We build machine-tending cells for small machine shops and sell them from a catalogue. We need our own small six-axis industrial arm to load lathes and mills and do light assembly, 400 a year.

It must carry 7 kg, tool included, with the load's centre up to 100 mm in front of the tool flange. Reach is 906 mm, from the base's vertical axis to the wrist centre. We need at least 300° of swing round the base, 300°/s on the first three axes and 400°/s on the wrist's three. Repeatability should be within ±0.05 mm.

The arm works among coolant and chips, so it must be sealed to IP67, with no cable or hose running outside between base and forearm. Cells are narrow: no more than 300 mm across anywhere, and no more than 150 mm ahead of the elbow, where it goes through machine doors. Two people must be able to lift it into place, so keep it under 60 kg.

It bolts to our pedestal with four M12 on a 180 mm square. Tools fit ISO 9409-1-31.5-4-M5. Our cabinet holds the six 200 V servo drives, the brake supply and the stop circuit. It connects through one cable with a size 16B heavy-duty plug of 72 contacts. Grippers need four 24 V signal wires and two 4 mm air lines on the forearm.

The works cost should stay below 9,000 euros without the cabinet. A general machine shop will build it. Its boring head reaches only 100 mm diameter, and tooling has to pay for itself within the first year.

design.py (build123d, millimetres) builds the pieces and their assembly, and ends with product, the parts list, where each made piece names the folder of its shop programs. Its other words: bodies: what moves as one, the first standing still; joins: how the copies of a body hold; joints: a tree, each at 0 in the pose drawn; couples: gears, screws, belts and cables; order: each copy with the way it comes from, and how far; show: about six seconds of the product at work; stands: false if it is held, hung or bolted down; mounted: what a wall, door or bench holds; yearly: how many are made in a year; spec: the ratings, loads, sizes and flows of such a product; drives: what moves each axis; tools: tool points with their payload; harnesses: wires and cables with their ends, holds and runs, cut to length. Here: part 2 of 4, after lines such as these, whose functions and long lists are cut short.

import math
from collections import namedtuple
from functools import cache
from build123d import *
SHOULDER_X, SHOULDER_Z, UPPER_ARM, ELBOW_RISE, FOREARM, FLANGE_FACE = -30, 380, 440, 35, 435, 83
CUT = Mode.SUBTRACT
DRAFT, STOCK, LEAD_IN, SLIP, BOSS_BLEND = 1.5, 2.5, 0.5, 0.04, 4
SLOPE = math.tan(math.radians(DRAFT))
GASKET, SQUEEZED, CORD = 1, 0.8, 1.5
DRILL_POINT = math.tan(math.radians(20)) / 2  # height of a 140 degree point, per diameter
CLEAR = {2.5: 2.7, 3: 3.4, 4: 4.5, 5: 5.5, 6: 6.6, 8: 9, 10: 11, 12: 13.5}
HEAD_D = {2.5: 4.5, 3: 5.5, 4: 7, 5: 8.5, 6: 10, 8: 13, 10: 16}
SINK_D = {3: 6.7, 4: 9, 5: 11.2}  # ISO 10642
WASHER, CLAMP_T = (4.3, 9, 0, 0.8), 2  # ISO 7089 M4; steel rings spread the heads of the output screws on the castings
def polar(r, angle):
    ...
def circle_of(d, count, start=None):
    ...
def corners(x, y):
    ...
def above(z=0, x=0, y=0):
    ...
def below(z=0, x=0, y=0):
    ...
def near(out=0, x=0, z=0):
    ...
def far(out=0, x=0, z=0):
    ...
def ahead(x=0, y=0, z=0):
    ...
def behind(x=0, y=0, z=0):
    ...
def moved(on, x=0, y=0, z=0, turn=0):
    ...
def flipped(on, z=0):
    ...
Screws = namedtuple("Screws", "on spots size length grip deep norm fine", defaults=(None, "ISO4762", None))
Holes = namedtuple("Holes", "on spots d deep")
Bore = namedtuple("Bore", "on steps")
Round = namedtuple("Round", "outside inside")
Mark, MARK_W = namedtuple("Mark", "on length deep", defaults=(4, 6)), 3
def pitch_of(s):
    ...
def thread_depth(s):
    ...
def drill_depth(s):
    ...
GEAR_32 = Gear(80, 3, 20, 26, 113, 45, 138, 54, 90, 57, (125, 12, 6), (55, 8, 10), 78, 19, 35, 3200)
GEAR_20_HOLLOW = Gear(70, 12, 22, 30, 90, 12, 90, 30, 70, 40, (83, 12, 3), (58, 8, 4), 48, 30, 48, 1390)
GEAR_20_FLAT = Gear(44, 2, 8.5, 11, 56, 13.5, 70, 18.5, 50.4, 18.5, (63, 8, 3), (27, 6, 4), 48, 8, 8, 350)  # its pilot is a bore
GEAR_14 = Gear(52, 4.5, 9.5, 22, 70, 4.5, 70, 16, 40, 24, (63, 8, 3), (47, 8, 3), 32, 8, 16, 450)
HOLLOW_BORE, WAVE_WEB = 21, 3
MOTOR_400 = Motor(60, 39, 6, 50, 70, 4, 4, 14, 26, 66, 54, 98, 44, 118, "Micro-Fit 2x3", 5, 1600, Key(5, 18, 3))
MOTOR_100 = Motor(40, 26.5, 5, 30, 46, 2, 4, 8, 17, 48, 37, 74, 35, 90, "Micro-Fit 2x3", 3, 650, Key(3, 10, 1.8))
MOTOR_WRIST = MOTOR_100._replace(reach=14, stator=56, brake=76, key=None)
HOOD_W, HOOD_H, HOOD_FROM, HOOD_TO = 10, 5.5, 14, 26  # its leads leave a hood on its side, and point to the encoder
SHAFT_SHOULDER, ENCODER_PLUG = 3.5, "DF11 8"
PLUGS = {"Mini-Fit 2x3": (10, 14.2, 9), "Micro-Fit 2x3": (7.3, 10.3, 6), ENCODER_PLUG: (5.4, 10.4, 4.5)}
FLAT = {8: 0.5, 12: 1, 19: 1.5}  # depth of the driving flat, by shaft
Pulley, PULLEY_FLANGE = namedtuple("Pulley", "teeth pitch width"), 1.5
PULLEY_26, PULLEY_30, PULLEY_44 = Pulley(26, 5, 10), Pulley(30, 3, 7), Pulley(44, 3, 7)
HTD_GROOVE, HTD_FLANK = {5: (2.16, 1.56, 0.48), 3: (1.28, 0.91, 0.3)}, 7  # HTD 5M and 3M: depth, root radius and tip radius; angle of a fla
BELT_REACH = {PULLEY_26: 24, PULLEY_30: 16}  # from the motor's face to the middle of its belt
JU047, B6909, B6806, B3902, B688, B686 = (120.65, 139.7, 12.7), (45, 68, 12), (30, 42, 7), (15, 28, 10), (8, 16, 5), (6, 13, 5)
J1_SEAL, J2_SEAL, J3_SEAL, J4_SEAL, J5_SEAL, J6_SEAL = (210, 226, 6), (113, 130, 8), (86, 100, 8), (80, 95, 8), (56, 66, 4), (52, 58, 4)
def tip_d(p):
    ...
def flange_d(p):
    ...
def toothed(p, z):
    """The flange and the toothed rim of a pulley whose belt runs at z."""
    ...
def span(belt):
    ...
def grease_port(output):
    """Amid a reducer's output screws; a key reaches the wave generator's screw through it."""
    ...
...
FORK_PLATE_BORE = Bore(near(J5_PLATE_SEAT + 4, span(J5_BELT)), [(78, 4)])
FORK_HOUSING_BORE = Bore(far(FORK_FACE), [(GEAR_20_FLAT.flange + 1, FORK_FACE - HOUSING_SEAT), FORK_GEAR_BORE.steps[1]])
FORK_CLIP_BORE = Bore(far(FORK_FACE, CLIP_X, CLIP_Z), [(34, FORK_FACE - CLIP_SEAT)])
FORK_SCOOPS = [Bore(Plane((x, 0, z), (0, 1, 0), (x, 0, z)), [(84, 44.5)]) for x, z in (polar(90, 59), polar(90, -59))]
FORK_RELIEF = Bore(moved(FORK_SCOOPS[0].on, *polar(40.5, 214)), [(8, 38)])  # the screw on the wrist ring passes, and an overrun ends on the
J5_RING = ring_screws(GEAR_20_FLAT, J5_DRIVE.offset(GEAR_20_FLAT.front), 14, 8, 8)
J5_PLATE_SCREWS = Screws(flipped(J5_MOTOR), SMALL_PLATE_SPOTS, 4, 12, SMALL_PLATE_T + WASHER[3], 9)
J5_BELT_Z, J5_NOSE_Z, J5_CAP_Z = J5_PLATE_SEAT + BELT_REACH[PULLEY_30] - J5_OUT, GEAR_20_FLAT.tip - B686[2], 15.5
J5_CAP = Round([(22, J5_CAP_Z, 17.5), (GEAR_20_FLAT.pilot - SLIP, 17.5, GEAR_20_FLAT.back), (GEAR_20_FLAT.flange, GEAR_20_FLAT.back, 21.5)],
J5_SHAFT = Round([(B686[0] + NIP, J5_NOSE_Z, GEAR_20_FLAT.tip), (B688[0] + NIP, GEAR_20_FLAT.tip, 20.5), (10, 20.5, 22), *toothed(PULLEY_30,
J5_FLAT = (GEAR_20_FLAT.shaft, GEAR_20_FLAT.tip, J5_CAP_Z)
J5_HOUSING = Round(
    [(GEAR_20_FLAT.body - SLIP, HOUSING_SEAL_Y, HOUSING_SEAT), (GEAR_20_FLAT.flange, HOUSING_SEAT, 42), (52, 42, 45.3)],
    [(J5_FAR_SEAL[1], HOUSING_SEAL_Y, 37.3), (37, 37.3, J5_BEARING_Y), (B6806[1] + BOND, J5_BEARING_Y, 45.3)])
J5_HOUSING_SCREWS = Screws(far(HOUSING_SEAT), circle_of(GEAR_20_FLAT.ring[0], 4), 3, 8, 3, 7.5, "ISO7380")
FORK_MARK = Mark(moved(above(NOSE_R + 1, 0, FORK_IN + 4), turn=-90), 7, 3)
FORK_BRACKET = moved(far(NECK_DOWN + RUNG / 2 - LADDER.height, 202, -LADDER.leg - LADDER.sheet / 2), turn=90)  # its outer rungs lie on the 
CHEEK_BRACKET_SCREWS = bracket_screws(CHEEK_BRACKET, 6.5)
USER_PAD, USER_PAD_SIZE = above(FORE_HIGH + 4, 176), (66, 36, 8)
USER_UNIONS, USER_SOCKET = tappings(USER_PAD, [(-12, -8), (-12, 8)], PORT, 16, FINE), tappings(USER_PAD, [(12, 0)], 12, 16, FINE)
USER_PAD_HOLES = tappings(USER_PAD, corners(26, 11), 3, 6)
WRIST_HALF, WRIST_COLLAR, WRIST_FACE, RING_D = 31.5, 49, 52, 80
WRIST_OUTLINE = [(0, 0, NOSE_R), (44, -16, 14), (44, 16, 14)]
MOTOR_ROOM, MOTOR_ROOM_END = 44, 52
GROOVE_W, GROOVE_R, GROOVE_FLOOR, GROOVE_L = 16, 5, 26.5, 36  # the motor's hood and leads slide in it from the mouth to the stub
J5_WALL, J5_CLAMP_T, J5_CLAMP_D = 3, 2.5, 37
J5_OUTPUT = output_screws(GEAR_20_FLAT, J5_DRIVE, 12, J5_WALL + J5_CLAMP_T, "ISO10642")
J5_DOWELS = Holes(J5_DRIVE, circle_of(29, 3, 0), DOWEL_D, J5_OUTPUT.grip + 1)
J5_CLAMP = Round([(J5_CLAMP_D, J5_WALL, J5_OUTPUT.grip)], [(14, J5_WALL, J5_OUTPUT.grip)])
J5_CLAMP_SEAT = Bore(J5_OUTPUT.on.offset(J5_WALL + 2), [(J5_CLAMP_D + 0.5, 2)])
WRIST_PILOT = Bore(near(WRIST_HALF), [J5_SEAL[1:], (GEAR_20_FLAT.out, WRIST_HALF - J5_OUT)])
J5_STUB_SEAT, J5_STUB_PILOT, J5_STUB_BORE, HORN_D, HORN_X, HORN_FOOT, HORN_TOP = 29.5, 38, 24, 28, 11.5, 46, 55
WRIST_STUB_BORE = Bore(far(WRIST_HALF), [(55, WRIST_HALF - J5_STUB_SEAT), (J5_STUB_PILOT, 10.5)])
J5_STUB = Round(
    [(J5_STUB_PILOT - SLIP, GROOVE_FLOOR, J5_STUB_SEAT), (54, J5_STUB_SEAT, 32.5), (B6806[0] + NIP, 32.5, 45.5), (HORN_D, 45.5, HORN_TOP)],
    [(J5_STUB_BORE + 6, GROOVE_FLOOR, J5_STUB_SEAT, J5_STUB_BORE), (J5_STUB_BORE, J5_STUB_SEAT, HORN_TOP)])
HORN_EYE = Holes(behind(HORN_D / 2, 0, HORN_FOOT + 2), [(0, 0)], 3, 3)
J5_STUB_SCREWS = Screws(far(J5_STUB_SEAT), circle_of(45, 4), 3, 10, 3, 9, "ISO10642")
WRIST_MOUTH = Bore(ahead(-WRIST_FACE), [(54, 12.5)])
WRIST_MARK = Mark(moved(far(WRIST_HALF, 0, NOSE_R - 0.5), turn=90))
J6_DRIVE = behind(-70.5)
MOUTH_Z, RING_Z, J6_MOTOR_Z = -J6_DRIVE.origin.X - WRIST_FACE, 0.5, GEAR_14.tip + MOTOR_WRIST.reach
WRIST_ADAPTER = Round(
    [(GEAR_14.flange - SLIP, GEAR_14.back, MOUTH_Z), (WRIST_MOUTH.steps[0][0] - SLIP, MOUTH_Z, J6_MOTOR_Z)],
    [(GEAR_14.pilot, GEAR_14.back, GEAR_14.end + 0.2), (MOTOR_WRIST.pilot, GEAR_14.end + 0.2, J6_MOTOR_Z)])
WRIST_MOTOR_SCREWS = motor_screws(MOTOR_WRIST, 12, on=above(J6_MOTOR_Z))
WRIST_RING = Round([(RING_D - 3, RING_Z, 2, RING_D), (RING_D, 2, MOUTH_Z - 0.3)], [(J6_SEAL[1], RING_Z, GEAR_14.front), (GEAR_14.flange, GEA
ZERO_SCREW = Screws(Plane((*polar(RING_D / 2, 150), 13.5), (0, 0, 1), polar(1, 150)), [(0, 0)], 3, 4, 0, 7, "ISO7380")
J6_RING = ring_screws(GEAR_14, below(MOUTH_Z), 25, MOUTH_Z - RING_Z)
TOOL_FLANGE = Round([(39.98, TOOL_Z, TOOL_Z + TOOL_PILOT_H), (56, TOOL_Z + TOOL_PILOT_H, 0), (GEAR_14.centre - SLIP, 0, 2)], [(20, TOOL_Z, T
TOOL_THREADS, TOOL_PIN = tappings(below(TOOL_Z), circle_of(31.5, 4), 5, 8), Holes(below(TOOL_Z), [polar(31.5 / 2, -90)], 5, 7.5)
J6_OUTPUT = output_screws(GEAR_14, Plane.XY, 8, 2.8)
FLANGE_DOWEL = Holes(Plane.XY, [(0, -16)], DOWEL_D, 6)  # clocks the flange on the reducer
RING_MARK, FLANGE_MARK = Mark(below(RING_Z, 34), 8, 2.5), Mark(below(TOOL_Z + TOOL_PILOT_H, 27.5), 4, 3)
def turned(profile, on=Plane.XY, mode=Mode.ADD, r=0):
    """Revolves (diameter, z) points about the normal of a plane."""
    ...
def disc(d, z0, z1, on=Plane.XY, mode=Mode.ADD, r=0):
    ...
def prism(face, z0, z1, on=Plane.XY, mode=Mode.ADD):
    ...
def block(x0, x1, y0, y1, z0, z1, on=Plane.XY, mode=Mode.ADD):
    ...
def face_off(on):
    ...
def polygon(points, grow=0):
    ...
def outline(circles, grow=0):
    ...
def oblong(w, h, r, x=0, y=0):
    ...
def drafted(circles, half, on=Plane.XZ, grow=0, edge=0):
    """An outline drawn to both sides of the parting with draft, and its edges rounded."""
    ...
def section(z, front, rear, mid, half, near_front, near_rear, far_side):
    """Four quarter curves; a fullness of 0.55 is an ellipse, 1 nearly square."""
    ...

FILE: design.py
def sections(rows, wall=0, count=14):
    """Sections at even steps, on curves that pass through the rows."""
    rows = [(z, front + wall, rear - wall, mid, half - wall, *full) for z, front, rear, mid, half, *full in rows]
    rates = [[(v - u) / (b[0] - a[0]) for u, v in zip(a, b)] for a, b in zip(rows, rows[1:])]
    slopes = [rates[0], *([2 * p * q / (p + q) if p * q > 0 else 0 for p, q in zip(a, b)] for a, b in zip(rates, rates[1:])), rates[-1]]
    out = []
    for i in range(count):
        z = rows[0][0] + (rows[-1][0] - rows[0][0]) * i / (count - 1)
        k = max(j for j in range(len(rows) - 1) if rows[j][0] <= z)
        h = rows[k + 1][0] - rows[k][0]
        t = (z - rows[k][0]) / h
        ends = zip(rows[k], rows[k + 1], slopes[k], slopes[k + 1])
        out.append(section(*((1 - t) ** 2 * ((1 + 2 * t) * a + t * h * p) + t * t * ((3 - 2 * t) * b + (t - 1) * h * q) for a, b, p, q in ends)))
    return out


def pattern_cut(profile, on, spots):
    tool = Solid.revolve(Face(Wire.make_polygon([(d / 2, 0, z) for d, z in profile])), 360, Axis.Z)
    add([on.location * Pos(x, y) * tool for x, y in spots], mode=CUT)


def tap(*sets):
    for s in sets:
        core, thread, deep = s.size - pitch_of(s), thread_depth(s), drill_depth(s)
        pattern_cut([(0, 0.1), (s.size, 0.1), (s.size, -thread), (core, -thread), (core, -deep), (0, -deep - core * DRILL_POINT)], s.on, s.spots)


def drill(*sets):
    for h in sets:
        pattern_cut([(0, 0.1), (h.d, 0.1), (h.d, -h.deep), (0, -h.deep - h.d * DRILL_POINT)], h.on, h.spots)


def clearance(s, on=None):
    """The holes through which a set of screws passes, from under their heads."""
    return Holes((on or s.on).offset(s.grip), s.spots, CLEAR[s.size], s.grip + 0.5)


def counterbore(h, high):
    pattern_cut([(0, high), (6, high), (6, 0), (0, 0)], h.on, h.spots)


def sink_d(h):
    return next(d for size, d in SINK_D.items() if CLEAR[size] == h.d)


def countersink(h):
    pattern_cut([(0, 0.1), (sink_d(h) + 0.2, 0.1), (0, -sink_d(h) / 2)], h.on, h.spots)


def mark(*marks):
    for m in marks:
        prism(outline([(0, 0, MARK_W / 2), (m.length, 0, MARK_W / 2)]), -m.deep, 0, m.on, CUT)


def bore(*bores, lead=LEAD_IN):
    for b in bores:
        mouth = b.steps[0][0]
        tops = [lead] + [deep for _, deep in b.steps]
        walls = [point for (d, deep), top in zip(b.steps, tops) for point in ((d, -top), (d, -deep))]
        turned([(0, 0.1), (mouth + 2 * lead + 0.2 * bool(lead), 0.1), *walls, (0, -tops[-1])], b.on, CUT)


def flank(steps, inside=False):
    """The (diameter, z) points along one side of a turned piece, with a lead-in on every square outer corner."""
    points = [p for d, z0, z1, *end in steps for p in ((d, z0), (end[0] if end else d, z1))]
    points = [p for k, p in enumerate(points) if k == 0 or p != points[k - 1]]
    way, out = -1 if inside else 1, []
    ends = [(points[0][0] - way * 9, points[0][1]), *points, (points[-1][0] - way * 9, points[-1][1])]
    for (d0, z0), (d, z), (d1, z1) in zip(ends, ends[1:], ends[2:]):
        if z0 == z and d1 == d and way * (d - d0) > 0.9:
            out += [(d - way * 0.6, z), (d, z + 0.3)]
        elif z1 == z and d0 == d and way * (d - d1) > 0.9:
            out += [(d, z - 0.3), (d - way * 0.6, z)]
        else:
            out.append((d, z))
    return out


def flanks(piece):
    """Outside and inside of a turned piece; a blind bore ends on the axis."""
    outside, inside = flank(piece.outside), flank(piece.inside, True) if piece.inside else []
    if inside and inside[-1][1] < outside[-1][1]:
        inside[-2:] = [(piece.inside[-1][0], piece.inside[-1][2]), (0, piece.inside[-1][2])]
    return outside, inside


def lathe(piece):
    outside, inside = flanks(piece)
    through = inside and inside[-1][0]
    turned(outside + ([] if through else [(0, outside[-1][1])]) + (inside[::-1] or [(0, outside[0][1])]))


def boss(on, d, height, mode=Mode.ADD, stock=STOCK):
    """A drafted boss under a face that is machined."""
    turned([(0, -height), (d + 0.1 * (height + stock), -height), (d, stock), (0, stock)], on, mode)


def bracket_seat(on):
    return Bore(moved(on, 2, 0, STOCK + 1), [(26, STOCK + 1)])


def pad(on, size, height):
    """A pad with sloping sides under a face that is machined."""
    a, b, c, d = oblong(*size)
    ridge = a[0] + SLOPE * size[1] / 2
    circles = [a, b, (-ridge, 0, size[2]), c, d, (ridge, 0, size[2])]
    loft([on.offset(z) * outline(circles, -0.3 * z) for z in (-height, STOCK)], ruled=True)


# ================================================================ castings
@cache
def base_skin():
    with BuildPart() as foot:
        extrude(behind() * polygon(FOOT_SECTION), FOOT / 2, taper=BASE_DRAFT, both=True)
        fillet(foot.edges().filter_by(Axis.Z).group_by(SortBy.LENGTH)[0], FOOT_R)
    with BuildPart() as toe:
        root = FOOT_H - 0.5
        with BuildSketch(Plane.XZ):
            add(polygon([(0, root - 2), (DRUM_D / 2 + FOOT_BLEND, root - 2), (DRUM_D / 2 + FOOT_BLEND, root + FOOT_BLEND), (0, root + FOOT_BLEND)]))
            with Locations((DRUM_D / 2 + FOOT_BLEND, root + FOOT_BLEND)):
                Circle(FOOT_BLEND, mode=CUT)
        revolve()
        extrude(behind() * polygon(corners(FOOT / 2 + 0.5, 2 * FOOT_H)), FOOT / 2 - 0.5, taper=BASE_DRAFT, both=True, mode=Mode.INTERSECT)
    with BuildPart() as p:
        extrude(behind(60) * polygon(BOX_OUTLINE, 2), BOX_END + STOCK - 60, taper=BASE_DRAFT)
        fillet([e for e in p.edges() if e.center().Z > 100 and 61 < e.center().X < BOX_END], 4)
        turned([(0, FOOT_H - 10), (DRUM_D - 20, FOOT_H - 10), (DRUM_D, FOOT_H), (DRUM_TOP_D, DRUM_H + 2 * STOCK), (0, DRUM_H + 2 * STOCK)])
        fillet([e for e in p.edges(Select.NEW) if e.center().Z > 100], BOX_BLEND)
        add([foot.part, toe.part])
        strip = [(-DATUM_Y - STOCK, -4), (-90, -4), (-90, DATUM_H + 1), (-DATUM_Y - STOCK, DATUM_H + 1)]
        extrude(behind() * polygon(strip), DATUM_OUT, taper=BASE_DRAFT, both=True)
        add(drafted(STOP_PAD, J1_STOP.on.origin.X + 16, behind(), edge=3).split(behind(60)))
    return p.part


@cache
def base_room():
    with BuildPart() as p:
        prism(polygon(BOX_OUTLINE, -BOX_WALL), 60, BOX_END - 14, behind())
        fillet(p.edges(), 3)
        prism(polygon(BOX_OUTLINE, -BOX_RIM), 100, BOX_END + STOCK + 1, behind())
        turned([(0, FOOT_H), (DRUM_D, FOOT_H), (DRUM_TOP_D, DRUM_H), (0, DRUM_H)], mode=CUT)
        disc(38, -25, 0, moved(J1_STOP.on, -4), CUT, 4)
        boss(BASE_EARTH.on, 14, 12, CUT)
        inner, top = DRUM_D - 2 * DRUM_WALL, J1_SEAL[1] - 2 * STOCK
        turned([(0, PEDESTAL_TOP), (PEDESTAL_D, PEDESTAL_TOP), (PEDESTAL_D, BASE_FLOOR), (inner - 20, BASE_FLOOR), (inner, FOOT_H + 4), (inner, LINER_LAND), (top, DRUM_H + 8), (0, DRUM_H + 8)], r=4)
        disc(20, 0, BASE_FLOOR + 3, above(0, FOOT_EARTH.on.origin.X, -FOOT / 2 + 8), CUT)
        disc(DRIVE_ROOM, -8, J1_SEAT - STOCK, r=1.4)
        for (y, z, w, h), x0, x1 in ((DRUM_WINDOW, 90, 125), (HAND_WINDOW, 90, 125), (PEDESTAL_WINDOW, 50, 85)):
            prism(outline(oblong(w, h, 10, y, z)), x0, x1, behind())
        boss(moved(BASE_BRACKET, 2), 22, 11, CUT)
    return p.part


def make_base():
    with BuildPart() as p:
        add(base_skin())
        add(base_room(), mode=CUT)
        for face in (below(), above(DRUM_H), behind(BOX_END)):
            face_off(face)
        block(-FOOT / 2, FOOT / 2, -FOOT, -DATUM_Y, -1, DATUM_H + 2, mode=CUT)
        prism(outline(DATUM_RELIEF), -1, DATUM_H + 2, mode=CUT)
        bore(BASE_BOTTOM_BORE, BASE_SEAL_BORE, J1_STOP)
        bore(BASE_DRIVE_BORE, bracket_seat(BASE_BRACKET), BASE_EARTH_SEAT, *FOOT_SEATS, lead=0)
        drill(FOOT_HOLES, FOOT_DOWELS)
        tap(J1_RING, BOTTOM_SCREWS, PLATE_SCREWS, SHELF_SCREWS, FOOT_EARTH, BASE_EARTH, bracket_screws(BASE_BRACKET))
        mark(BASE_MARK)
    return p.part


@cache
def turret_gap(wall=0):
    return drafted(TURRET_GAP, CHEEK_IN + wall, grow=wall, edge=32 + wall)


def turret_lug():
    half = LUG_HALF + LUG_BLEND
    with BuildPart() as p:
        add(drafted(LUG, half - 1))
        for y in (half, -half):
            prism(outline([(LUG_ROOT, y, LUG_BLEND), (LUG_ROOT - 30, y, LUG_BLEND)]), 0, SHOULDER_Z, mode=CUT)
            fillet([e for e in p.edges(Select.NEW) if abs(e.center().Y) < half - 2], 2)
    return p.part


@cache
def turret_skin():
    with BuildPart() as p:
        loft(sections(TURRET_ROWS))
        add(turret_gap(), mode=CUT)
        fillet(p.edges(Select.NEW).filter_by_position(Axis.Z, 0, SHOULDER_Z - 1), 4.5)
        for cheek in p.faces().group_by(Axis.Z)[-1]:
            revolve(cheek.split(ahead(SHOULDER_X)), Axis(J2_FAR.origin, J2_FAR.z_dir), 180)
        extrude(J2_FAR.offset(CHEEK_IN) * outline(SHOULDER_COVER.outline, 0.3), 30, taper=DRAFT)
        step = [(CHEEK_FACE + STOCK, CHEEK_STEP - 1), (140, CHEEK_STEP - 12), (140, 480), (CHEEK_FACE + STOCK, 480)]
        prism(polygon(step), -150, 150, behind(), CUT)
        for notch in STOP_NOTCHES:
            extrude(J2_NEAR.offset(CHEEK_IN - 4) * outline(notch), 13, taper=DRAFT, mode=CUT)
        pad(GAUGE_PAD, GAUGE_PAD_SIZE, 14)
        fillet(p.edges(Select.NEW), BOSS_BLEND)
        add(turret_lug())
    return p.part


@cache
def turret_room():
    with BuildPart() as p:
        loft(sections(TURRET_ROWS, TURRET_WALL))
        block(-150, 150, -150, CHEEK_FACE - 13, TURRET_Z + 9, SHOULDER_Z - CHEEK_R - 6, mode=Mode.INTERSECT)
        turned([(0, SPIGOT_Z - 6), (SPIGOT_BORE, SPIGOT_Z - 6), (SPIGOT_BORE, TURRET_Z + 4), (SPIGOT_BORE - 20, TURRET_Z + 12), (0, TURRET_Z + 12)])
        prism(outline(CHEEK_WINDOW), 60, CHEEK_FACE + STOCK + 1, J2_FAR)
        add(turret_gap(TURRET_WALL + 1), mode=CUT)
        disc(HUB_D, HUB_Z - STOCK, 270, mode=CUT)
        prism(outline([(40, 0, 12), (TURRET_BRACKET.origin.X, 0, 10)]), HUB_Z - STOCK, 260, mode=CUT)
    return p.part


def make_turret():
    with BuildPart() as p:
        add(turret_skin())
        face_off(below(TURRET_Z))
        turned([(0, SPIGOT_Z), (SPIGOT_D - 2, SPIGOT_Z), (SPIGOT_D, SPIGOT_Z + 1), (SPIGOT_D, TURRET_Z + 1), (0, TURRET_Z + 1)])
        add(turret_room(), mode=CUT)
        block(-150, 150, CHEEK_FACE, 150, CHEEK_STEP, 480, mode=CUT)
        block(-30, 30, -15, 15, 0, 5, GAUGE_PAD, CUT)
        disc(170, 0, STOCK + 1, below(HUB_Z), CUT)
        bore(TURRET_PILOT)
        bore(TURRET_FLOOR_BORE, TURRET_CAP_BORE, TURRET_GEAR_BORE, TURRET_STUB_BORE, lead=0)
        drill(clearance(J1_OUTPUT), clearance(J2_OUTPUT))
        tap(FLOOR_SCREWS, CAP_SCREWS, GAUGE_HOLES, J2_STUB_SCREWS, *SHOULDER_SCREWS, bracket_screws(TURRET_BRACKET))
        tap(grease_port(J1_OUTPUT), grease_port(J2_OUTPUT))
        mark(TURRET_MARK, SHOULDER_MARK)
    return p.part


def arm_gap(wall=0, half=HEAD_IN):
    """The near half of the room between the cheeks; the saddle is crowned like the front."""
    past = 20
    with BuildPart() as p:
        extrude(J3_NEAR.offset(-past) * outline(HEAD_GAP, wall - SLOPE * past), half + past, taper=-DRAFT)
        fillet(p.faces().sort_by(Axis.Y)[0].edges(), SADDLE_BLEND + wall)
    return p.part


def arm_half(half, wall=0):
    """The near half of waist and head in one body, or with a wall its inside."""
    reach = 120
    with BuildPart() as p:
        extrude(near() * outline(ARM_OUTLINE, SLOPE * HEAD_FACE - wall), half, taper=DRAFT)
        face_off(below(20 + 3 * wall))
        add(drafted(WAIST_SCOOP, reach - WAIST_HALF + wall, J3_NEAR.offset(reach), SLOPE * (reach - HEAD_FACE) + wall, LOBE_BLEND + wall), mode=CUT)
        for x, r in ((-BARREL_D / 2, WAIST_FRONT_EDGE), (BARREL_D / 2, WAIST_REAR_EDGE)):
            fillet(p.edges().sort_by_distance((x, -WAIST_HALF, 100))[0], r - wall)
    return p.part


@cache
def arm_skin():
    reach = 120
    with BuildPart() as p:
        add(arm_half(reach - 10))
        add(arm_gap(), mode=CUT)
        fillet(p.edges(Select.NEW).filter_by_position(Axis.Y, -reach, -1).sort_by(Axis((0, 0, 0), (1, 0.3, 0))), CHEEK_EDGE)
        disc(HOLLOW_D, HOLLOW_FROM, HOLLOW_TO, SADDLE_HOLLOW, CUT)
        fillet(p.edges(Select.NEW).filter_by_position(Axis.Y, -reach, -1).sort_by(Axis((0, 0, 0), (1, 0.3, 0))), CHEEK_EDGE)
        mirror(about=Plane.XZ)
        end = BARREL_D - 2 * SLOPE * reach
        turned([(0, -reach), (end, -reach), (BARREL_D, 0), (end, reach), (0, reach)], moved(far(), turn=-90))
        fillet(p.edges(Select.NEW).sort_by(Axis((0, 0, 0), (1, 0.3, 0))), BARREL_BLEND)
        extrude(near(50) * outline(STOP_BOSS), reach - 60, taper=DRAFT)
        fillet(p.edges(Select.NEW).filter_by_position(Axis.Y, 15 - reach, 0).sort_by(Axis((0, 0, 0), (1, 0.3, 0))), BOSS_BLEND)
        turned([(2 * STOP_R - 2, STOP_BOSS_Y), (260, STOP_BOSS_Y), (260, reach), (BARREL_D, reach)], near(), CUT)
        for side in (near, far):
            disc(260, BARREL_HALF + STOCK, reach + 1, side(), CUT)
            face_off(side(HEAD_FACE + STOCK))
    return p.part


@cache
def arm_room():
    with BuildPart() as p:
        add(arm_half(HEAD_FLOOR, ARM_WALL))
        prism(outline(HEAD, -HEAD_RIM), 0, HEAD_FACE + STOCK + 1, J3_NEAR)
        add(arm_gap(SADDLE_WALL, HEAD_FLOOR + STOCK), mode=CUT)
        disc(HOLLOW_D + 2 * SADDLE_WALL, HOLLOW_FROM, HOLLOW_TO, SADDLE_HOLLOW, CUT)
        fillet(p.edges(Select.NEW).filter_by_position(Axis.Y, -HEAD_IN, -1).sort_by(Axis((0, 0, 0), (1, 0.3, 0))), 3)
        mirror(about=Plane.XZ)
        disc(2 * LOBE_R + 20, J3_PLATE_SEAT - 8, J3_PLATE_SEAT + STOCK, moved(J3_NEAR, 0, -LOBE), CUT)
        prism(outline(J3_MOTOR_WINDOW), -2 * STOCK, 20, J3_MOTOR)
        for stop in J2_STOPS:
            disc(30, -24, 5, stop.on, CUT, 3)
        seat = GEAR_32.front - J2_OUT + STOCK
        for side, start in ((near, -seat - 1), (far, J2_BEARING_Y - 5)):
            disc(BARREL_D - 6, start, BARREL_HALF, side(), CUT, 3)
        turned([(0, seat), (BARREL_ROOM, seat), (BARREL_ROOM + 6, 0), (BARREL_ROOM + 2, 44), (GEAR_32.flange - 5, 51), (0, 51)], far(), r=1.4)
        prism(outline([(1, 0, 10), (-40, 0, 12)]), -6, STOCK, LOBE_BRACKET, CUT)
    return p.part

def make_upper_arm():
    with BuildPart() as p:
        add(arm_skin())
        add(arm_room(), mode=CUT)
        for side in (near, far):
            disc(200, 0, 5, side(BARREL_HALF), CUT)
            face_off(side(HEAD_FACE))
        bore(ARM_BEARING_BORE, *J2_STOPS)
        bore(ARM_DRIVE_BORE, ARM_GEAR_BORE, ARM_PLATE_BORE, ARM_STUB_BORE, bracket_seat(LOBE_BRACKET), *J2_STOP_SEATS, lead=0)
        tap(J2_RING, J3_RING, J3_PLATE_SCREWS, J3_STUB_SCREWS, *ARM_COVER_SCREWS, *BARREL_MARKS, CHEEK_MARKS)
        tap(bracket_screws(LOBE_BRACKET))
        mark(ARM_J2_MARK, ARM_J3_MARK)
    return p.part


@cache
def elbow_skin():
    with BuildPart() as p:
        add(drafted(ELBOW_OUTLINE, FORE_HALF, grow=SLOPE * FORE_HALF, edge=FORE_EDGE))
        for side in (near, far):
            boss(side(ELBOW_HALF), ELBOW_HUB_D, 20)
        boss(J3_STOP.on, 22, 10)
        fillet(p.edges(Select.NEW), BOSS_BLEND)
        pad(ELBOW_PAD, ELBOW_PAD_SIZE, 5)
    return p.part


@cache
def elbow_room():
    with BuildPart() as p:
        add(drafted(ELBOW_OUTLINE, FORE_HALF - FORE_WALL, grow=SLOPE * FORE_HALF - FORE_WALL, edge=4))
        block(BULKHEAD, ELBOW_REAR - 13, -70, 70, -70, 100, mode=Mode.INTERSECT)
        fillet(p.faces().filter_by(Axis.X).edges(), 3)
        prism(outline(ELBOW_COVER.outline, -RIM), -20, STOCK + 1, ELBOW_FACE)
        turned([(0, J3_OUT - J3_WALL - STOCK), (86, J3_OUT - J3_WALL - STOCK), (102, J3_OUT - 1), (106, 70), (0, 70)], near(), CUT, 4)
        disc(84, J3_BEARING_Y - 4, 70, far(), CUT, 2)
        for x, y in SMALL_PLATE_SPOTS:
            boss(moved(J4_PLATE_SCREWS.on, x, y), 12, 24, CUT)
        prism(outline([(-5, 0, 11), (-40, 0, 13)]), -6, STOCK, ELBOW_BRACKET, CUT)
        prism(outline([(0, 0, 10), (-40, 0, 13)]), -6, STOCK, GUIDE_BRACKET, CUT)
    return p.part


def make_elbow():
    with BuildPart() as p:
        add(elbow_skin())
        for face in (ahead(ELBOW_FRONT), ELBOW_FACE, near(ELBOW_HALF), far(ELBOW_HALF), ELBOW_PAD):
            face_off(face)
        add(elbow_room(), mode=CUT)
        disc(30, 0, 5, J3_STOP.on, CUT)
        for x, y in SMALL_PLATE_SPOTS:
            disc(16, 0, STOCK + 1, moved(J4_PLATE_SCREWS.on, x, y), CUT)
        bore(ELBOW_GEAR_BORE, ELBOW_BEARING_BORE, ELBOW_J4_BORE, J3_STOP)
        bore(ELBOW_HEAD_SEAT, bracket_seat(ELBOW_BRACKET), bracket_seat(GUIDE_BRACKET), lead=0)
        drill(clearance(J3_OUTPUT))
        tap(J4_RING, J4_PLATE_SCREWS, ELBOW_COVER_SCREWS, ELBOW_PAD_HOLES, bracket_screws(ELBOW_BRACKET), bracket_screws(GUIDE_BRACKET))
        mark(HUB_MARK, ELBOW_MARK)
    return p.part


@cache
def forearm_skin(wall=0):
    with BuildPart() as p:
        add(drafted(FORE_OUTLINE, FORE_HALF - wall, grow=SLOPE * FORE_HALF - wall, edge=FORE_EDGE - wall / 2))
        prism(polygon(FORE_BEVEL, -wall), -100, 350, behind(), Mode.INTERSECT)
    return p.part


@cache
def extension_room():
    with BuildPart() as p:
        prism(outline(oblong(2 * (FORE_HALF - FORE_WALL), 2 * (FORE_HIGH - FORE_WALL), 13)), FORK_END + 14, J4_OUT - J4_OUTPUT.grip - STOCK, behind())
        fillet(p.faces().filter_by(Axis.X).edges(), 4)
    return p.part


def make_extension():
    with BuildPart() as p:
        add(forearm_skin())
        face_off(ahead(FORK_END))
        face_off(behind(EXTENSION_END))
        turned([(0, EXTENSION_END), (EXTENSION_SPIGOT_D, EXTENSION_END), (EXTENSION_SPIGOT_D, J4_OUT + 1), (EXTENSION_SPIGOT_D - 2, J4_OUT + 2), (0, J4_OUT + 2)], behind())
        add(extension_room(), mode=CUT)
        bore(EXTENSION_PILOT, EXTENSION_MOUTH)
        bore(EXTENSION_SEAT, lead=0)
        drill(clearance(J4_OUTPUT), TUBE_HOLE, EXTENSION_DOWEL)
        tap(TUBE_SCREWS, FORK_SCREWS)
        mark(EXTENSION_MARK)
    return p.part


@cache
def fork_gap(wall=0, half=FORK_IN):
    return drafted(FORK_GAP, half, grow=wall, edge=5 + wall)


@cache
def fork_skin():
    with BuildPart() as p:
        add(forearm_skin())
        for side in (1, -1):
            step = [(-60, FORK_FACE + STOCK), (COVER_END - STOCK, FORK_FACE + STOCK), (COVER_END - STOCK + 1, 70), (-60, 70)]
            prism(polygon([(x, side * y) for x, y in step]), -70, 70, mode=CUT)
        pad(USER_PAD, USER_PAD_SIZE, 5)
    return p.part


@cache
def fork_room():
    with BuildPart() as p:
        prism(outline(FORE_OUTLINE, -FORK_RIM), -FORK_FACE - STOCK - 1, FORK_FACE + STOCK + 1, near())
        face_off(behind(COVER_END - 2))
        for side in FORK_FACES:
            block(FORK_OPEN, FORK_END, -60, 60, -8, 10, side, CUT)
        add(fork_gap(FORE_WALL + 1, FORK_FLOOR), mode=CUT)
        block(60, FORK_END, -60, 60, J5_PLATE_SEAT - 7, J5_PLATE_SEAT + STOCK, near(), CUT)
        block(FORK_OPEN, FORK_END, -60, 60, J5_PLATE_SEAT, FORK_FACE, near(), CUT)
        prism(outline(oblong(57, 43, 4, 5)), -5, 10, J5_MOTOR)
        boss(moved(FORK_BRACKET, 2), 20, 5, CUT)
        disc(FORK_THROAT, FORK_OPEN + 5, FORK_END + FORK_SPIGOT_L + STOCK + 1, behind())
    return p.part


def make_fork():
    with BuildPart() as p:
        add(fork_skin())
        face_off(behind(FORK_END))
        face_off(USER_PAD)
        turned([(0, 0), (FORK_SPIGOT_D - SLIP, 0), (FORK_SPIGOT_D - SLIP, FORK_SPIGOT_L - 1), (FORK_SPIGOT_D - SLIP - 2, FORK_SPIGOT_L), (0, FORK_SPIGOT_L)], behind(FORK_END))
        add(fork_gap(), mode=CUT)
        add(fork_room(), mode=CUT)
        for side in FORK_FACES:
            block(-60, COVER_END, -70, 70, 0, 20, side, CUT)
        bore(FORK_GEAR_BORE, FORK_PLATE_BORE, FORK_HOUSING_BORE, FORK_CLIP_BORE, bracket_seat(FORK_BRACKET), *FORK_SCOOPS, FORK_RELIEF, lead=0)
        drill(clearance(FORK_SCREWS), FORK_DOWEL)
        tap(J5_RING, J5_PLATE_SCREWS, J5_HOUSING_SCREWS, *FORE_COVER_SCREWS, USER_UNIONS, USER_SOCKET, USER_PAD_HOLES)
        tap(bracket_screws(FORK_BRACKET), CHEEK_BRACKET_SCREWS)
        mark(FORK_MARK)
    return p.part


@cache
def wrist_skin():
    with BuildPart() as p:
        add(drafted(WRIST_OUTLINE, WRIST_HALF + STOCK, grow=SLOPE * WRIST_HALF))
        turned([(0, 10), (RING_D - 4, 10), (RING_D, 40), (RING_D, WRIST_FACE + STOCK), (0, WRIST_FACE + STOCK)], ahead())
        for side in (1, -1):
            step = [(60, WRIST_HALF + STOCK), (STOCK - WRIST_COLLAR, WRIST_HALF + STOCK), (STOCK - WRIST_COLLAR - 1, 50), (60, 50)]
            prism(polygon([(x, side * y) for x, y in step]), -60, 60, mode=CUT)
    return p.part


@cache
def wrist_room():
    with BuildPart() as p:
        prism(outline(oblong(MOTOR_ROOM, MOTOR_ROOM, 4)), -MOTOR_ROOM_END, WRIST_FACE + STOCK + 1, ahead())
        fillet(p.faces().sort_by(Axis.X)[-1].edges(), 3)
    return p.part


WRIST_RING_SCREWS = J6_RING._replace(on=flipped(J6_DRIVE, MOUTH_Z))


def make_wrist():
    with BuildPart() as p:
        add(wrist_skin())
        add(wrist_room(), mode=CUT)
        face_off(ahead(-WRIST_FACE))
        for side in (1, -1):
            block(-WRIST_COLLAR, 70, side * WRIST_HALF, side * 50, -60, 60, mode=CUT)
        bore(WRIST_PILOT, WRIST_STUB_BORE, WRIST_MOUTH)
        bore(J5_CLAMP_SEAT, lead=0)
        prism(outline(oblong(GROOVE_FLOOR, GROOVE_W, GROOVE_R, GROOVE_FLOOR / 2)), 0, GROOVE_L, behind(-WRIST_FACE), CUT)
        drill(clearance(J5_OUTPUT), J5_DOWELS)
        tap(WRIST_RING_SCREWS, J5_STUB_SCREWS)
        mark(WRIST_MARK)
    return p.part


# ================================================================ covers
def recess_d(cover):
    return 2 * cover.size


def dome(cover, wall=0):
    """A cover's outside, or with a wall its inside, from the stock under its rim upward."""
    low = STOCK + bool(wall)
    with BuildPart() as p:
        extrude(above(-low) * outline(cover.outline, low * math.tan(math.radians(cover.taper)) - wall), cover.depth - wall + low, taper=cover.taper)
        fillet(p.faces().sort_by(Axis.Z)[-1].edges(), cover.edge - wall)
        if cover is FORE_COVER:
            prism(polygon(FORE_BEVEL, -wall), -100, 350, moved(behind(0, 0, -FORK_FACE - SQUEEZED), turn=90), Mode.INTERSECT)
        if wall:
            for x, y, *_ in cover.screws + cover.pads:
                boss(below(0, x, y), recess_d(cover) + 6, cover.depth, CUT, low + 1)
        if cover is FORE_COVER:
            end = FORK_OPEN if wall else COVER_END - 1
            face_off(Plane((end, 0, 0), (0, 1, 0), (1, 0, 2 * SLOPE)))
    return p.part


def cover_skin(cover, bosses=None):
    with BuildPart() as p:
        add(dome(cover))
        for x, y in bosses.spots if bosses else []:
            high = bosses.on.origin.Z - cover.depth
            turned([(0, -high - 1), (16, -high - 1), (11.5, 1.2 - high), (11, 0), (0, 0)], moved(bosses.on, x, y))
    return p.part


def cover_holes(cover):
    return Holes(above(cover.seat), [s[:2] for s in cover.screws], CLEAR[cover.size], cover.seat + 0.5)


def finish_cover(cover):
    add(dome(cover, cover.wall), mode=CUT)
    face_off(below())
    for x, y, way in cover.screws:
        prism(outline([(0, 0, recess_d(cover) / 2), (10, 0, recess_d(cover) / 2)]), cover.seat, cover.depth + 1, moved(Plane.XY, x, y, turn=way), CUT)
    drill(cover_holes(cover))


def make_shoulder_cover():
    with BuildPart() as p:
        add(cover_skin(SHOULDER_COVER))
        finish_cover(SHOULDER_COVER)
    return p.part


def make_arm_cover():
    with BuildPart() as p:
        add(cover_skin(ARM_COVER, ARM_COVER_BOSSES))
        finish_cover(ARM_COVER)
        bore(ARM_COVER_RELIEF, lead=0)
        tap(ARM_COVER_BOSSES)
    return p.part


def make_elbow_cover():
    with BuildPart() as p:
        add(cover_skin(ELBOW_COVER))
        finish_cover(ELBOW_COVER)
    return p.part


def make_forearm_cover():
    with BuildPart() as p:
        add(cover_skin(FORE_COVER, FORE_COVER_BOSSES))
        finish_cover(FORE_COVER)
        x, half, deep = FORE_COVER_REBATE
        prism(outline(oblong(20, 2 * half, 3, x + 10)), -1, deep, mode=CUT)
        bore(FORE_COVER_RELIEF, lead=0)
        tap(FORE_COVER_BOSSES)
    return p.part


CAP_HOLES = clearance(CAP_SCREWS, Plane.XY)


def make_shoulder_cap():
    with BuildPart() as p:
        lathe(CAP)
        drill(CAP_HOLES)
        counterbore(CAP_HOLES, 5)
    return p.part


# ================================================================ turned pieces
BASE_ADAPTER_HOLES, ADAPTER_HOLES = (Holes(above(ADAPTER_FACE), s.spots, CLEAR[s.size], ADAPTER_FACE - GEAR_32.back + 1) for s in (J1_RING, J2_RING))
J2_STUB_HOLES = clearance(J2_STUB_SCREWS, above(CHEEK_FACE - STUB_FLANGE))
J2_STUB_PASSAGES = J2_STUB_HOLES._replace(spots=SHOULDER_SCREWS[0].spots)
J3_STUB_HOLES, J5_STUB_HOLES = clearance(J3_STUB_SCREWS, above(HEAD_FLOOR)), clearance(J5_STUB_SCREWS, above(J5_STUB_SEAT))
INPUT_CAP_HOLES = Holes(above(48), J3_RING.spots, CLEAR[5], 6)
TUBE_HOLES = clearance(TUBE_SCREWS, below(-J4_OUTPUT.grip))
WRIST_ADAPTER_HOLES = Holes(above(MOUTH_Z), J6_RING.spots, CLEAR[3], 3)
WRIST_RING_HOLES = clearance(J6_RING)._replace(deep=4.5)
J5_CLAMP_HOLES, J5_CLAMP_DOWELS = (h._replace(on=above(J5_OUTPUT.grip), deep=J5_CLAMP_T + 1) for h in (clearance(J5_OUTPUT), J5_DOWELS))
J5_HOUSING_HOLES, J5_CAP_HOLES = clearance(J5_HOUSING_SCREWS, above(HOUSING_SEAT)), clearance(J5_RING, above(GEAR_20_FLAT.front))._replace(deep=3.5)


def make_motor_adapter():
    with BuildPart() as p:
        lathe(ADAPTER)
        drill(ADAPTER_HOLES)
        tap(ADAPTER_SCREWS, LONG_BRACKET_SCREWS)
    return p.part


def make_base_adapter():
    with BuildPart() as p:
        lathe(BASE_ADAPTER)
        drill(BASE_ADAPTER_HOLES)
        tap(ADAPTER_SCREWS)
    return p.part


def make_sleeve(piece):
    with BuildPart() as p:
        lathe(piece)
    return p.part


def make_shoulder_stub():
    with BuildPart() as p:
        lathe(J2_STUB)
        drill(J2_STUB_HOLES, J2_STUB_PASSAGES)
        countersink(J2_STUB_HOLES)
        tap(bracket_screws(STUB_BRACKET), STUB_EARTH, J2_STUB_JACKS)
    return p.part


def make_elbow_stub():
    with BuildPart() as p:
        lathe(J3_STUB)
        drill(J3_STUB_HOLES)
        tap(J3_STUB_JACKS)
    return p.part


def make_wrist_stub():
    with BuildPart() as p:
        lathe(J5_STUB)
        block(-HORN_D, HORN_X, -HORN_D, HORN_D, HORN_FOOT, HORN_TOP, mode=CUT)
        drill(J5_STUB_HOLES, HORN_EYE)
        countersink(J5_STUB_HOLES)
    return p.part


def make_wrist_clamp_ring():
    with BuildPart() as p:
        lathe(J5_CLAMP)
        drill(J5_CLAMP_HOLES, J5_CLAMP_DOWELS)
        countersink(J5_CLAMP_HOLES)
    return p.part


def make_bearing_housing():
    with BuildPart() as p:
        lathe(J5_HOUSING)
        drill(J5_HOUSING_HOLES)
    return p.part


def make_wrist_input_cap():
    with BuildPart() as p:
        lathe(J5_CAP)
        drill(J5_CAP_HOLES)
    return p.part


def make_input_cap():
    with BuildPart() as p:
        lathe(INPUT_CAP)
        drill(INPUT_CAP_HOLES)
        tap(RETAINER_SCREWS, CAP_PORTS)
    return p.part


def flat(d, z0, z1, mode=CUT):
    block(d / 2 - FLAT[d], d / 2 + 1, -d / 2, d / 2, z0, z1, mode=mode)


def groove(w, inset=0):
    """One HTD groove about +x, from tip to tip; with an inset, the line that lies so far inside it."""
    depth, root, tip = HTD_GROOVE[w.pitch]
    r, along, across = tip_d(w) / 2, Vector(polar(1, HTD_FLANK)), Vector(polar(1, HTD_FLANK + 90))
    centre = Vector(r - depth + root, 0)
    foot = centre + across * (root + tip)
    corner = foot + along * (math.sqrt((r - tip) ** 2 - foot.dot(across) ** 2) - foot.dot(along))
    out = corner.normalized()
    side = [corner + way * (tip + inset) for way in (out, (out - across).normalized(), -across)] + [centre + across * (root - inset)]
    p = [*side, centre - (root - inset, 0), *(Vector(v.X, -v.Y) for v in side[::-1])]
    return Wire([Edge.make_three_point_arc(*p[:3]), Edge.make_line(*p[2:4]), Edge.make_three_point_arc(*p[3:6]), Edge.make_line(*p[5:7]), Edge.make_three_point_arc(*p[6:])])


def teeth(w, blank):
    """Cuts the grooves into the last step of a turned blank."""
    line = groove(w)
    gap = Face(Wire([*line.edges(), *Wire.make_polygon([line @ 1, (line @ 1) * 1.1, (line @ 0) * 1.1, line @ 0], close=False).edges()]))
    with BuildSketch(above(blank.outside[-1][1])) as gaps:
        with PolarLocations(0, w.teeth):
            add(gap)
    extrude(gaps.sketch, w.width, dir=(0, 0, 1), mode=CUT)


def make_input_shaft():
    with BuildPart() as p:
        lathe(INPUT_SHAFT)
        teeth(PULLEY_26, INPUT_SHAFT)
        flat(*INPUT_FLAT)
        tap(INPUT_END_SCREW)
    return p.part


def make_wrist_input_shaft():
    with BuildPart() as p:
        lathe(J5_SHAFT)
        teeth(PULLEY_30, J5_SHAFT)
        flat(*J5_FLAT)
    return p.part


def make_input_spacer():
    with BuildPart() as p:
        lathe(INPUT_SPACER)
    return p.part


def make_guide_tube():
    with BuildPart() as p:
        lathe(TUBE)
        drill(TUBE_HOLES)
    return p.part


def make_wrist_adapter():
    with BuildPart() as p:
        lathe(WRIST_ADAPTER)
        drill(WRIST_ADAPTER_HOLES)
        tap(WRIST_MOTOR_SCREWS)
    return p.part


def make_wrist_ring():
    with BuildPart() as p:
        lathe(WRIST_RING)
        drill(WRIST_RING_HOLES)
        tap(ZERO_SCREW)
        mark(RING_MARK)
    return p.part


def make_tool_flange():
    with BuildPart() as p:
        lathe(TOOL_FLANGE)
        drill(clearance(J6_OUTPUT), TOOL_PIN, FLANGE_DOWEL)
        counterbore(clearance(J6_OUTPUT), 4)
        tap(TOOL_THREADS)
        mark(FLANGE_MARK)
    return p.part

def make_stop_post():
    with BuildPart() as p:
        lathe(STOP_POST)
        drill(POST_VENT)
        tap(POST_THREAD)
    return p.part


def pulley_blank(w, m):
    """A motor's pulley, along z from the motor's face; its hub stops on the shaft's shoulder."""
    rim = toothed(w, BELT_REACH[w])
    return Round([(m.shaft + 10, SHAFT_SHOULDER, rim[0][1]), *rim], [(m.shaft, SHAFT_SHOULDER, rim[1][2])])


def keyway_top(m):
    return m.shaft / 2 + m.key.side - m.key.sunk + 0.2


def make_pulley(w, m):
    with BuildPart() as p:
        lathe(pulley_blank(w, m))
        teeth(w, pulley_blank(w, m))
        block(0, keyway_top(m), -m.key.side / 2, m.key.side / 2, 0, 2 * BELT_REACH[w], mode=CUT)
    return p.part


def make_hollow_pulley():
    with BuildPart() as p:
        lathe(J4_PULLEY)
        teeth(PULLEY_44, J4_PULLEY)
        drill(clearance(J4_PULLEY_SCREWS))
    return p.part


def end_flange_blank(w, m):
    """The outer flange of a motor's pulley: the end screw draws it against the pulley, and that against the shoulder."""
    top = BELT_REACH[w] + w.width / 2
    return Round([(m.shaft - SLIP, top - 2, top), (flange_d(w), top, top + PULLEY_FLANGE)], [])


def pulley_screw(w, m):
    grip = end_flange_blank(w, m).outside[-1][2] - m.reach
    return Screws(above(m.reach), [(0, 0)], m.end_screw, {3: 10, 5: 12}[m.end_screw], grip, None, "ISO10642")


def make_end_flange(w, m):
    with BuildPart() as p:
        lathe(end_flange_blank(w, m))
        drill(clearance(pulley_screw(w, m)))
        countersink(clearance(pulley_screw(w, m)))
    return p.part


# ================================================================ sheet pieces
def pierced(face, d, spots, windows=()):
    with BuildSketch() as s:
        add(face)
        for window in windows:
            add(window, mode=CUT)
        with Locations(*spots):
            Circle(d / 2, mode=CUT)
    return s.face()


def round_face(d):
    return Face(Wire.make_circle(d / 2))


def make_sheet(blank, thickness):
    with BuildPart() as p:
        prism(blank, 0, thickness)
    return p.part


def bottom_blank(gasket=False):
    return pierced(round_face(BOTTOM_D), CLEAR[4], BOTTOM_SCREWS.spots, [round_face(DRIVE_ROOM - 2)] * gasket)


def floor_blank(gasket=False):
    return pierced(round_face(FLOOR_LID_D), CLEAR[3], FLOOR_SCREWS.spots, [round_face(HEAD_ROOM)] * gasket)


def plate_blank(gasket=False):
    windows = [polygon(BOX_OUTLINE, -BOX_RIM - 1)] if gasket else [outline(oblong(*SOCKET_CUT, *SOCKET_AT)), outline(oblong(*HATCH_CUT, *HATCH_AT))]
    return pierced(polygon(BOX_OUTLINE, -0.5), CLEAR[4], PLATE_SCREWS.spots, windows)


def battery_blank(gasket=False):
    return pierced(outline(oblong(*HATCH_LID)), CLEAR[4], HATCH_SCREWS.spots, [outline(oblong(*HATCH_CUT))] * gasket)


def socket_blank():
    return pierced(outline(oblong(*SOCKET_FLANGE), 1), CLEAR[4], SOCKET_SCREWS.spots, [outline(oblong(*SOCKET_CUT))])


def retainer_blank():
    return pierced(round_face(RETAINER_D), CLEAR[3], RETAINER_SCREWS.spots, [round_face(RETAINER_BORE), *(Pos(at) * round_face(CLEAR[6]) for at in CAP_PORTS.spots)])


def clamp_blank(g):
    circle, count, size = g.output
    wide = HEAD_D[size] + 1.5
    return pierced(round_face(circle + wide), CLEAR[size], circle_of(circle, count), [round_face(circle - wide - 4)])


def shelf_blank():
    with BuildSketch() as s:
        Circle(SHELF_OUT)
        Circle(SHELF_IN, mode=CUT)
        Polygon((0, 0), polar(2 * SHELF_OUT, SHELF_FROM), polar(2 * SHELF_OUT, SHELF_TO), align=None, mode=Mode.INTERSECT)
        fillet(s.vertices(), 6)
    return pierced(s.face(), CLEAR[4], SHELF_SCREWS.spots)


def gasket_blank(cover):
    """The seal runs inside the screws, which pass through open notches."""
    with BuildSketch() as window:
        add(outline(cover.outline, -8))
        with Locations(*cover_holes(cover).spots):
            Circle(cover.size + 2, mode=CUT)
        for at in cover.pads:
            with Locations(at):
                Circle(cover.size + 3, mode=CUT)
        if cover is FORE_COVER:
            split(bisect_by=ahead(FORK_OPEN - 6))
    with BuildSketch() as s:
        add(outline(cover.outline))
        add(window.sketch, mode=CUT)
        for x, y, way in cover.screws:
            add(Pos(x, y) * Rot(0, 0, way) * outline([(0, 0, CLEAR[cover.size] / 2), (10, 0, CLEAR[cover.size] / 2)]), mode=CUT)
        if cover is FORE_COVER:
            split(bisect_by=ahead(FORE_COVER_REBATE[0]))
    return s.face()


def make_bottom_lid():
    return make_sheet(bottom_blank(), LID_T)


def make_floor_lid():
    return make_sheet(floor_blank(), LID_T)


def make_battery_lid():
    return make_sheet(battery_blank(), PLATE_T)


def make_bearing_retainer():
    return make_sheet(retainer_blank(), RETAINER_T)


def make_clamp_ring(g):
    return make_sheet(clamp_blank(g), CLAMP_T)


def make_loop_shelf():
    return make_sheet(shelf_blank(), SHELF_T)


def make_liner(liner):
    with BuildPart() as p:
        with BuildSketch(Plane.XZ.rotated((0, 0, liner.start))):
            with Locations((liner.d / 2, liner.z0)):
                Rectangle(liner.sheet, liner.z1 - liner.z0, align=(Align.MAX, Align.MIN))
        revolve(axis=Axis.Z, revolution_arc=liner.wrap)
    return p.part


def make_battery_gasket():
    return make_sheet(battery_blank(True), GASKET)


def make_socket_gasket():
    return make_sheet(socket_blank(), GASKET)


def make_bottom_gasket():
    return make_sheet(bottom_blank(True), GASKET)


def make_floor_gasket():
    return make_sheet(floor_blank(True), GASKET)


def make_plate_gasket():
    return make_sheet(plate_blank(True), GASKET)


def make_shoulder_gasket():
    return make_sheet(gasket_blank(SHOULDER_COVER), GASKET)


def make_arm_gasket():
    return make_sheet(gasket_blank(ARM_COVER), GASKET)


def make_elbow_gasket():
    return make_sheet(gasket_blank(ELBOW_COVER), GASKET)


def make_forearm_gasket():
    return make_sheet(gasket_blank(FORE_COVER), GASKET)


def make_connector_plate():
    with BuildPart() as p:
        prism(plate_blank(), 0, PLATE_T)
        tap(PLATE_UNIONS)
        drill(NUT_HOLES, STANDOFF_HOLES, STUD_HOLE)
    return p.part


# Slotted plates on which the belts' motors slide, in the motor's frame: inward to take the belt, outward on a spring balance to tension it
MotorPlate = namedtuple("MotorPlate", "motor sheet outline slots screws travel slant")
LARGE_PLATE = MotorPlate(MOTOR_400, J3_PLATE_T, [(x, y, 7) for x, y in [(25, 25), (10, 37), (-10, 37), (-25, 25), (-25, -25), (-10, -37), (10, -37), (25, -25)]], J3_PLATE_SCREWS.spots, motor_screws(MOTOR_400, 10, 6), 3, -J3_MOTOR_TURN)
SMALL_PLATE = MotorPlate(MOTOR_100, SMALL_PLATE_T, oblong(43, 64, 9), SMALL_PLATE_SPOTS, motor_screws(MOTOR_100, 10, 7), 5, 0)


def motor_plate_blank(plate):
    with BuildSketch() as s:
        add(outline(plate.outline))
        Circle(plate.motor.pilot / 2 + 0.15, mode=CUT)
        with Locations(*plate.slots):
            SlotCenterToCenter(plate.travel, CLEAR[4], plate.slant, mode=CUT)
    return s.face()


def make_motor_plate(plate):
    with BuildPart() as p:
        prism(motor_plate_blank(plate), -plate.sheet, 0)
        tap(plate.screws)
    return p.part


def make_bracket(b):
    with BuildPart() as p:
        with BuildSketch(Plane.XZ) as s:
            Polygon((-b.heel, 0), (b.leg + b.sheet, 0), (b.leg + b.sheet, b.height), (b.leg, b.height), (b.leg, b.sheet), (-b.heel, b.sheet), align=None)
            fillet(s.vertices().sort_by_distance((b.leg, b.sheet))[0], b.sheet)
            fillet(s.vertices().sort_by_distance((b.leg + b.sheet, 0))[0], 2 * b.sheet)
        extrude(amount=b.width / 2, both=True)
        for side in (1, -1):
            block(0, 20, side * NECK_W / 2, side * b.width, b.height - NECK_DOWN - NECK_L / 2, b.height - NECK_DOWN + NECK_L / 2, mode=CUT)
        for down in tie_slots(b):
            prism(polygon(corners(TIE_SLOT[0] / 2, TIE_SLOT[1] / 2)), 0, 20, behind(0, 0, b.height - down), CUT)
        drill(clearance(bracket_screws(Plane.XY, b=b)))
    return p.part


def guide_rungs():
    """The guide ladder's arm, about the middle of its leg's tip."""
    last = GUIDE_ASIDE + RUNG
    with BuildSketch() as s:
        with Locations((0, GUIDE.width / 2)):
            Rectangle(GUIDE.width, GUIDE.width / 2 + last + NECK_DOWN, align=Align.MAX)
        with Locations((0, -last), (-GUIDE.width, -last)):
            Rectangle(GUIDE.width - NECK_W, NECK_L, mode=CUT)
        with Locations(*((-GUIDE.width / 2, side * RUNG / 2 - GUIDE_ASIDE) for side in (1, -1))):
            Rectangle(*TIE_SLOT, mode=CUT)
    return s.face()


def make_guide_ladder():
    with BuildPart() as p:
        add(make_bracket(GUIDE))
        prism(guide_rungs(), -GUIDE.sheet, 0, Plane((GUIDE.leg, 0, GUIDE.height), (0, 0, 1), (-1, 0, 0)))
    return p.part


def make_board():
    return make_sheet(pierced(pierced(polygon(corners(BOARD_W / 2, BOARD_H / 2)), 3.2, BOARD_SCREWS.spots), *HOLDER_HOLES), BOARD_T)


# ================================================================ bought pieces
def ring(inner, outer, z0, z1, mode=Mode.ADD):
    turned([(inner, z0), (outer, z0), (outer, z1), (inner, z1)], mode=mode)


def hex_socket(across, z0, z1):
    prism(polygon(circle_of(across / math.cos(math.pi / 6), 6)), z0, z1, mode=CUT)


def raceway(g, play=0, mode=Mode.ADD):
    z, h = (g.nose + g.hub) / 2, (g.hub - g.nose) * 0.27 + play
    turned([(g.out - 2 * h, z), (g.out, z - h), (g.out + 2 * h, z), (g.out, z + h)], mode=mode)


def output_threads(g):
    return Holes(below(), circle_of(*g.output[:2]), g.output[2], {10: 17, 8: 13.5, 4: 7.8, 3: 5.8}[g.output[2]])


def flat_holes(h):
    pattern_cut([(0, 0), (h.d, 0), (h.d, -h.deep), (0, -h.deep)], h.on, h.spots)


HOLLOW_THREADS = Holes(J4_PULLEY_SCREWS.on, J4_PULLEY_SCREWS.spots, J4_PULLEY_SCREWS.size, 6)


def make_circular_spline(g):
    with BuildPart() as p:
        for d, z0, z1 in ((g.body, g.nose, g.back), (g.flange, g.front, g.back), (g.pilot, g.back, g.end)):
            if z1 > z0:
                ring(g.wave + 2.4, d, z0, z1)
        chamfer(p.faces().sort_by(Axis.Z)[0].outer_wire().edges(), LEAD_IN)
        disc(g.out + 0.4, 0, g.hub + 0.3, mode=CUT)
        if g.out < g.wave:
            ring(g.out + 0.4, g.wave + 3, g.nose, g.hub - 0.8)
        raceway(g, mode=CUT)
        if g.tip > g.end:
            ring(g.shaft + 0.06, g.pilot, g.end - 1, g.end)
        drill(Holes(above(g.back), circle_of(*g.ring[:2]), CLEAR[g.ring[2]], g.back - g.front))
    return p.part


def make_crossed_rollers(g):
    with BuildPart() as p:
        raceway(g)
    return p.part


def make_flexspline(g):
    with BuildPart() as p:
        ring(g.centre + 0.06 * (g.tip > g.end), g.out, 0, g.hub)
        chamfer(p.faces().sort_by(Axis.Z)[0].outer_wire().edges(), 0.3)
        ring(g.wave + 0.1, g.wave + 2, g.hub, g.end - 1.3)
        if g is GEAR_20_FLAT:
            ring(g.out - 1, g.wave + 2, g.hub - 0.4, g.hub)
            disc(B686[1], J5_NOSE_Z - 0.1, g.hub, mode=CUT)
            flat_holes(Holes(below(), J5_DOWELS.spots, DOWEL_D, DOWEL_L / 2))
        if g is GEAR_14:
            disc(DOWEL_D, 0, FLANGE_DOWEL.deep, above(0, *FLANGE_DOWEL.spots[0]), CUT)
        raceway(g, 0.05, CUT)
        flat_holes(output_threads(g))
    return p.part


def make_wave_generator(g):
    with BuildPart() as p:
        disc(g.wave, g.end - 1.3 - g.wave // 6, g.end - 1.3)
        if g is GEAR_20_HOLLOW:
            disc(g.shaft, 3, g.tip)
            disc(HOLLOW_BORE, 0, g.tip, mode=CUT)
            flat_holes(HOLLOW_THREADS)
        elif g is GEAR_20_FLAT:
            disc(J5_CAP.outside[0][0] + 2, J5_CAP_Z - 0.7, g.end, mode=CUT)
            disc(g.shaft + 2.5, g.tip + 0.4, J5_CAP_Z)
            prism(round_face(g.shaft).split(ahead(g.shaft / 2 - FLAT[g.shaft])), 0, g.end, mode=CUT)
        else:
            disc(g.shaft + 10, g.tip - WAVE_WEB, g.end - 1.3)
            prism(round_face(g.shaft).split(ahead(g.shaft / 2 - FLAT[g.shaft])), g.tip, g.end - 3, mode=CUT)
            disc(g.shaft, g.end - 3, g.end, mode=CUT)
            disc(CLEAR[{19: 5, 12: 4, 8: 3}[g.shaft]], 0, g.end, mode=CUT)
    return p.part


def make_stator(m):
    with BuildPart() as p:
        prism(polygon(corners(m.side / 2, m.side / 2)), 0, m.stator)
        disc(2 * m.corner, 0, m.stator, mode=Mode.INTERSECT)
        disc(m.pilot, -2.5, 0)
        screws = motor_screws(m, 0)
        for x, y in screws.spots:
            relief = HEAD_D[m.screw] / 2 + 0.7
            prism(outline([(x, y, relief), (2 * x, 2 * y, 3 * relief)]), m.flange, m.stator, mode=CUT)
        drill(clearance(screws))
        disc(m.side * 0.5 + 1, m.flange, m.stator - 4, mode=CUT)
        disc(m.shaft + 0.06, -3, m.stator, mode=CUT)
        if m is MOTOR_WRIST:
            prism(outline(oblong(2 * HOOD_H, HOOD_W, 2, m.side / 2)), HOOD_FROM, HOOD_TO)
        else:
            power, signal = sockets(m)
            (x, _, z), half = power.origin, PLUGS[m.plug][0] / 2 + 1
            block(x - half, x + half, -signal.origin.Y - 6.5, signal.origin.Y + 6.5, min(z - 16, m.stator - 4), z)
            for mouth, (w, h, deep) in ((power, PLUGS[m.plug]), (signal, PLUGS[ENCODER_PLUG])):
                block(-w / 2, w / 2, -h / 2, h / 2, -deep, 0, mouth, CUT)
    return p.part


def brake_disc(m, play=0, mode=Mode.ADD):
    disc(m.brake_d * 0.75 + 2 * play, m.stator + 4 - play, m.stator + 7 + play, mode=mode)


def make_brake(m):
    with BuildPart() as p:
        ring(m.shaft + 1, m.brake_d, m.stator, m.brake)
        brake_disc(m, 0.2, CUT)
    return p.part


def make_encoder(m):
    with BuildPart() as p:
        disc(m.encoder_d, m.brake, m.length)
        fillet(p.faces().sort_by(Axis.Z)[-1].edges(), 3)
        disc(m.encoder_d - 6, m.brake, m.brake + 6, mode=CUT)
    return p.part


def end_thread(m):
    return Holes(below(-m.reach), [(0, 0)], m.end_screw, 2.4 * m.end_screw)


def key_body(m, mode=Mode.ADD):
    side, length, sunk = m.key
    ends = [(0, y * (length - side) / 2, side / 2) for y in (-1, 1)]
    prism(outline(ends), 0, side, behind(m.shaft / 2 - sunk, 0, -(m.reach + SHAFT_SHOULDER) / 2), mode)


def make_key(m):
    with BuildPart() as p:
        key_body(m)
    return p.part


def make_rotor(m):
    with BuildPart() as p:
        disc(m.shaft, -m.reach, m.brake + 5)
        disc(m.side * 0.5, m.flange + 0.3, m.stator - 4.3)
        brake_disc(m)
        disc(m.encoder_d - 10, m.brake + 4, m.brake + 5)
        if m.key:
            disc(m.shaft + 3, -SHAFT_SHOULDER, -2.7)
            key_body(m, CUT)
        else:
            flat(m.shaft, -m.reach, -0.4 * m.reach)
        drill(end_thread(m))
    return p.part


def make_belt(belt):
    # Drawn without its teeth
    wheels = [(0, 0, tip_d(belt.driven) / 2), (span(belt), 0, tip_d(belt.driver) / 2)]
    with BuildPart() as p:
        prism(outline(wheels, belt.back), -belt.width / 2, belt.width / 2)
        prism(outline(wheels), -belt.width, belt.width, mode=CUT)
    return p.part
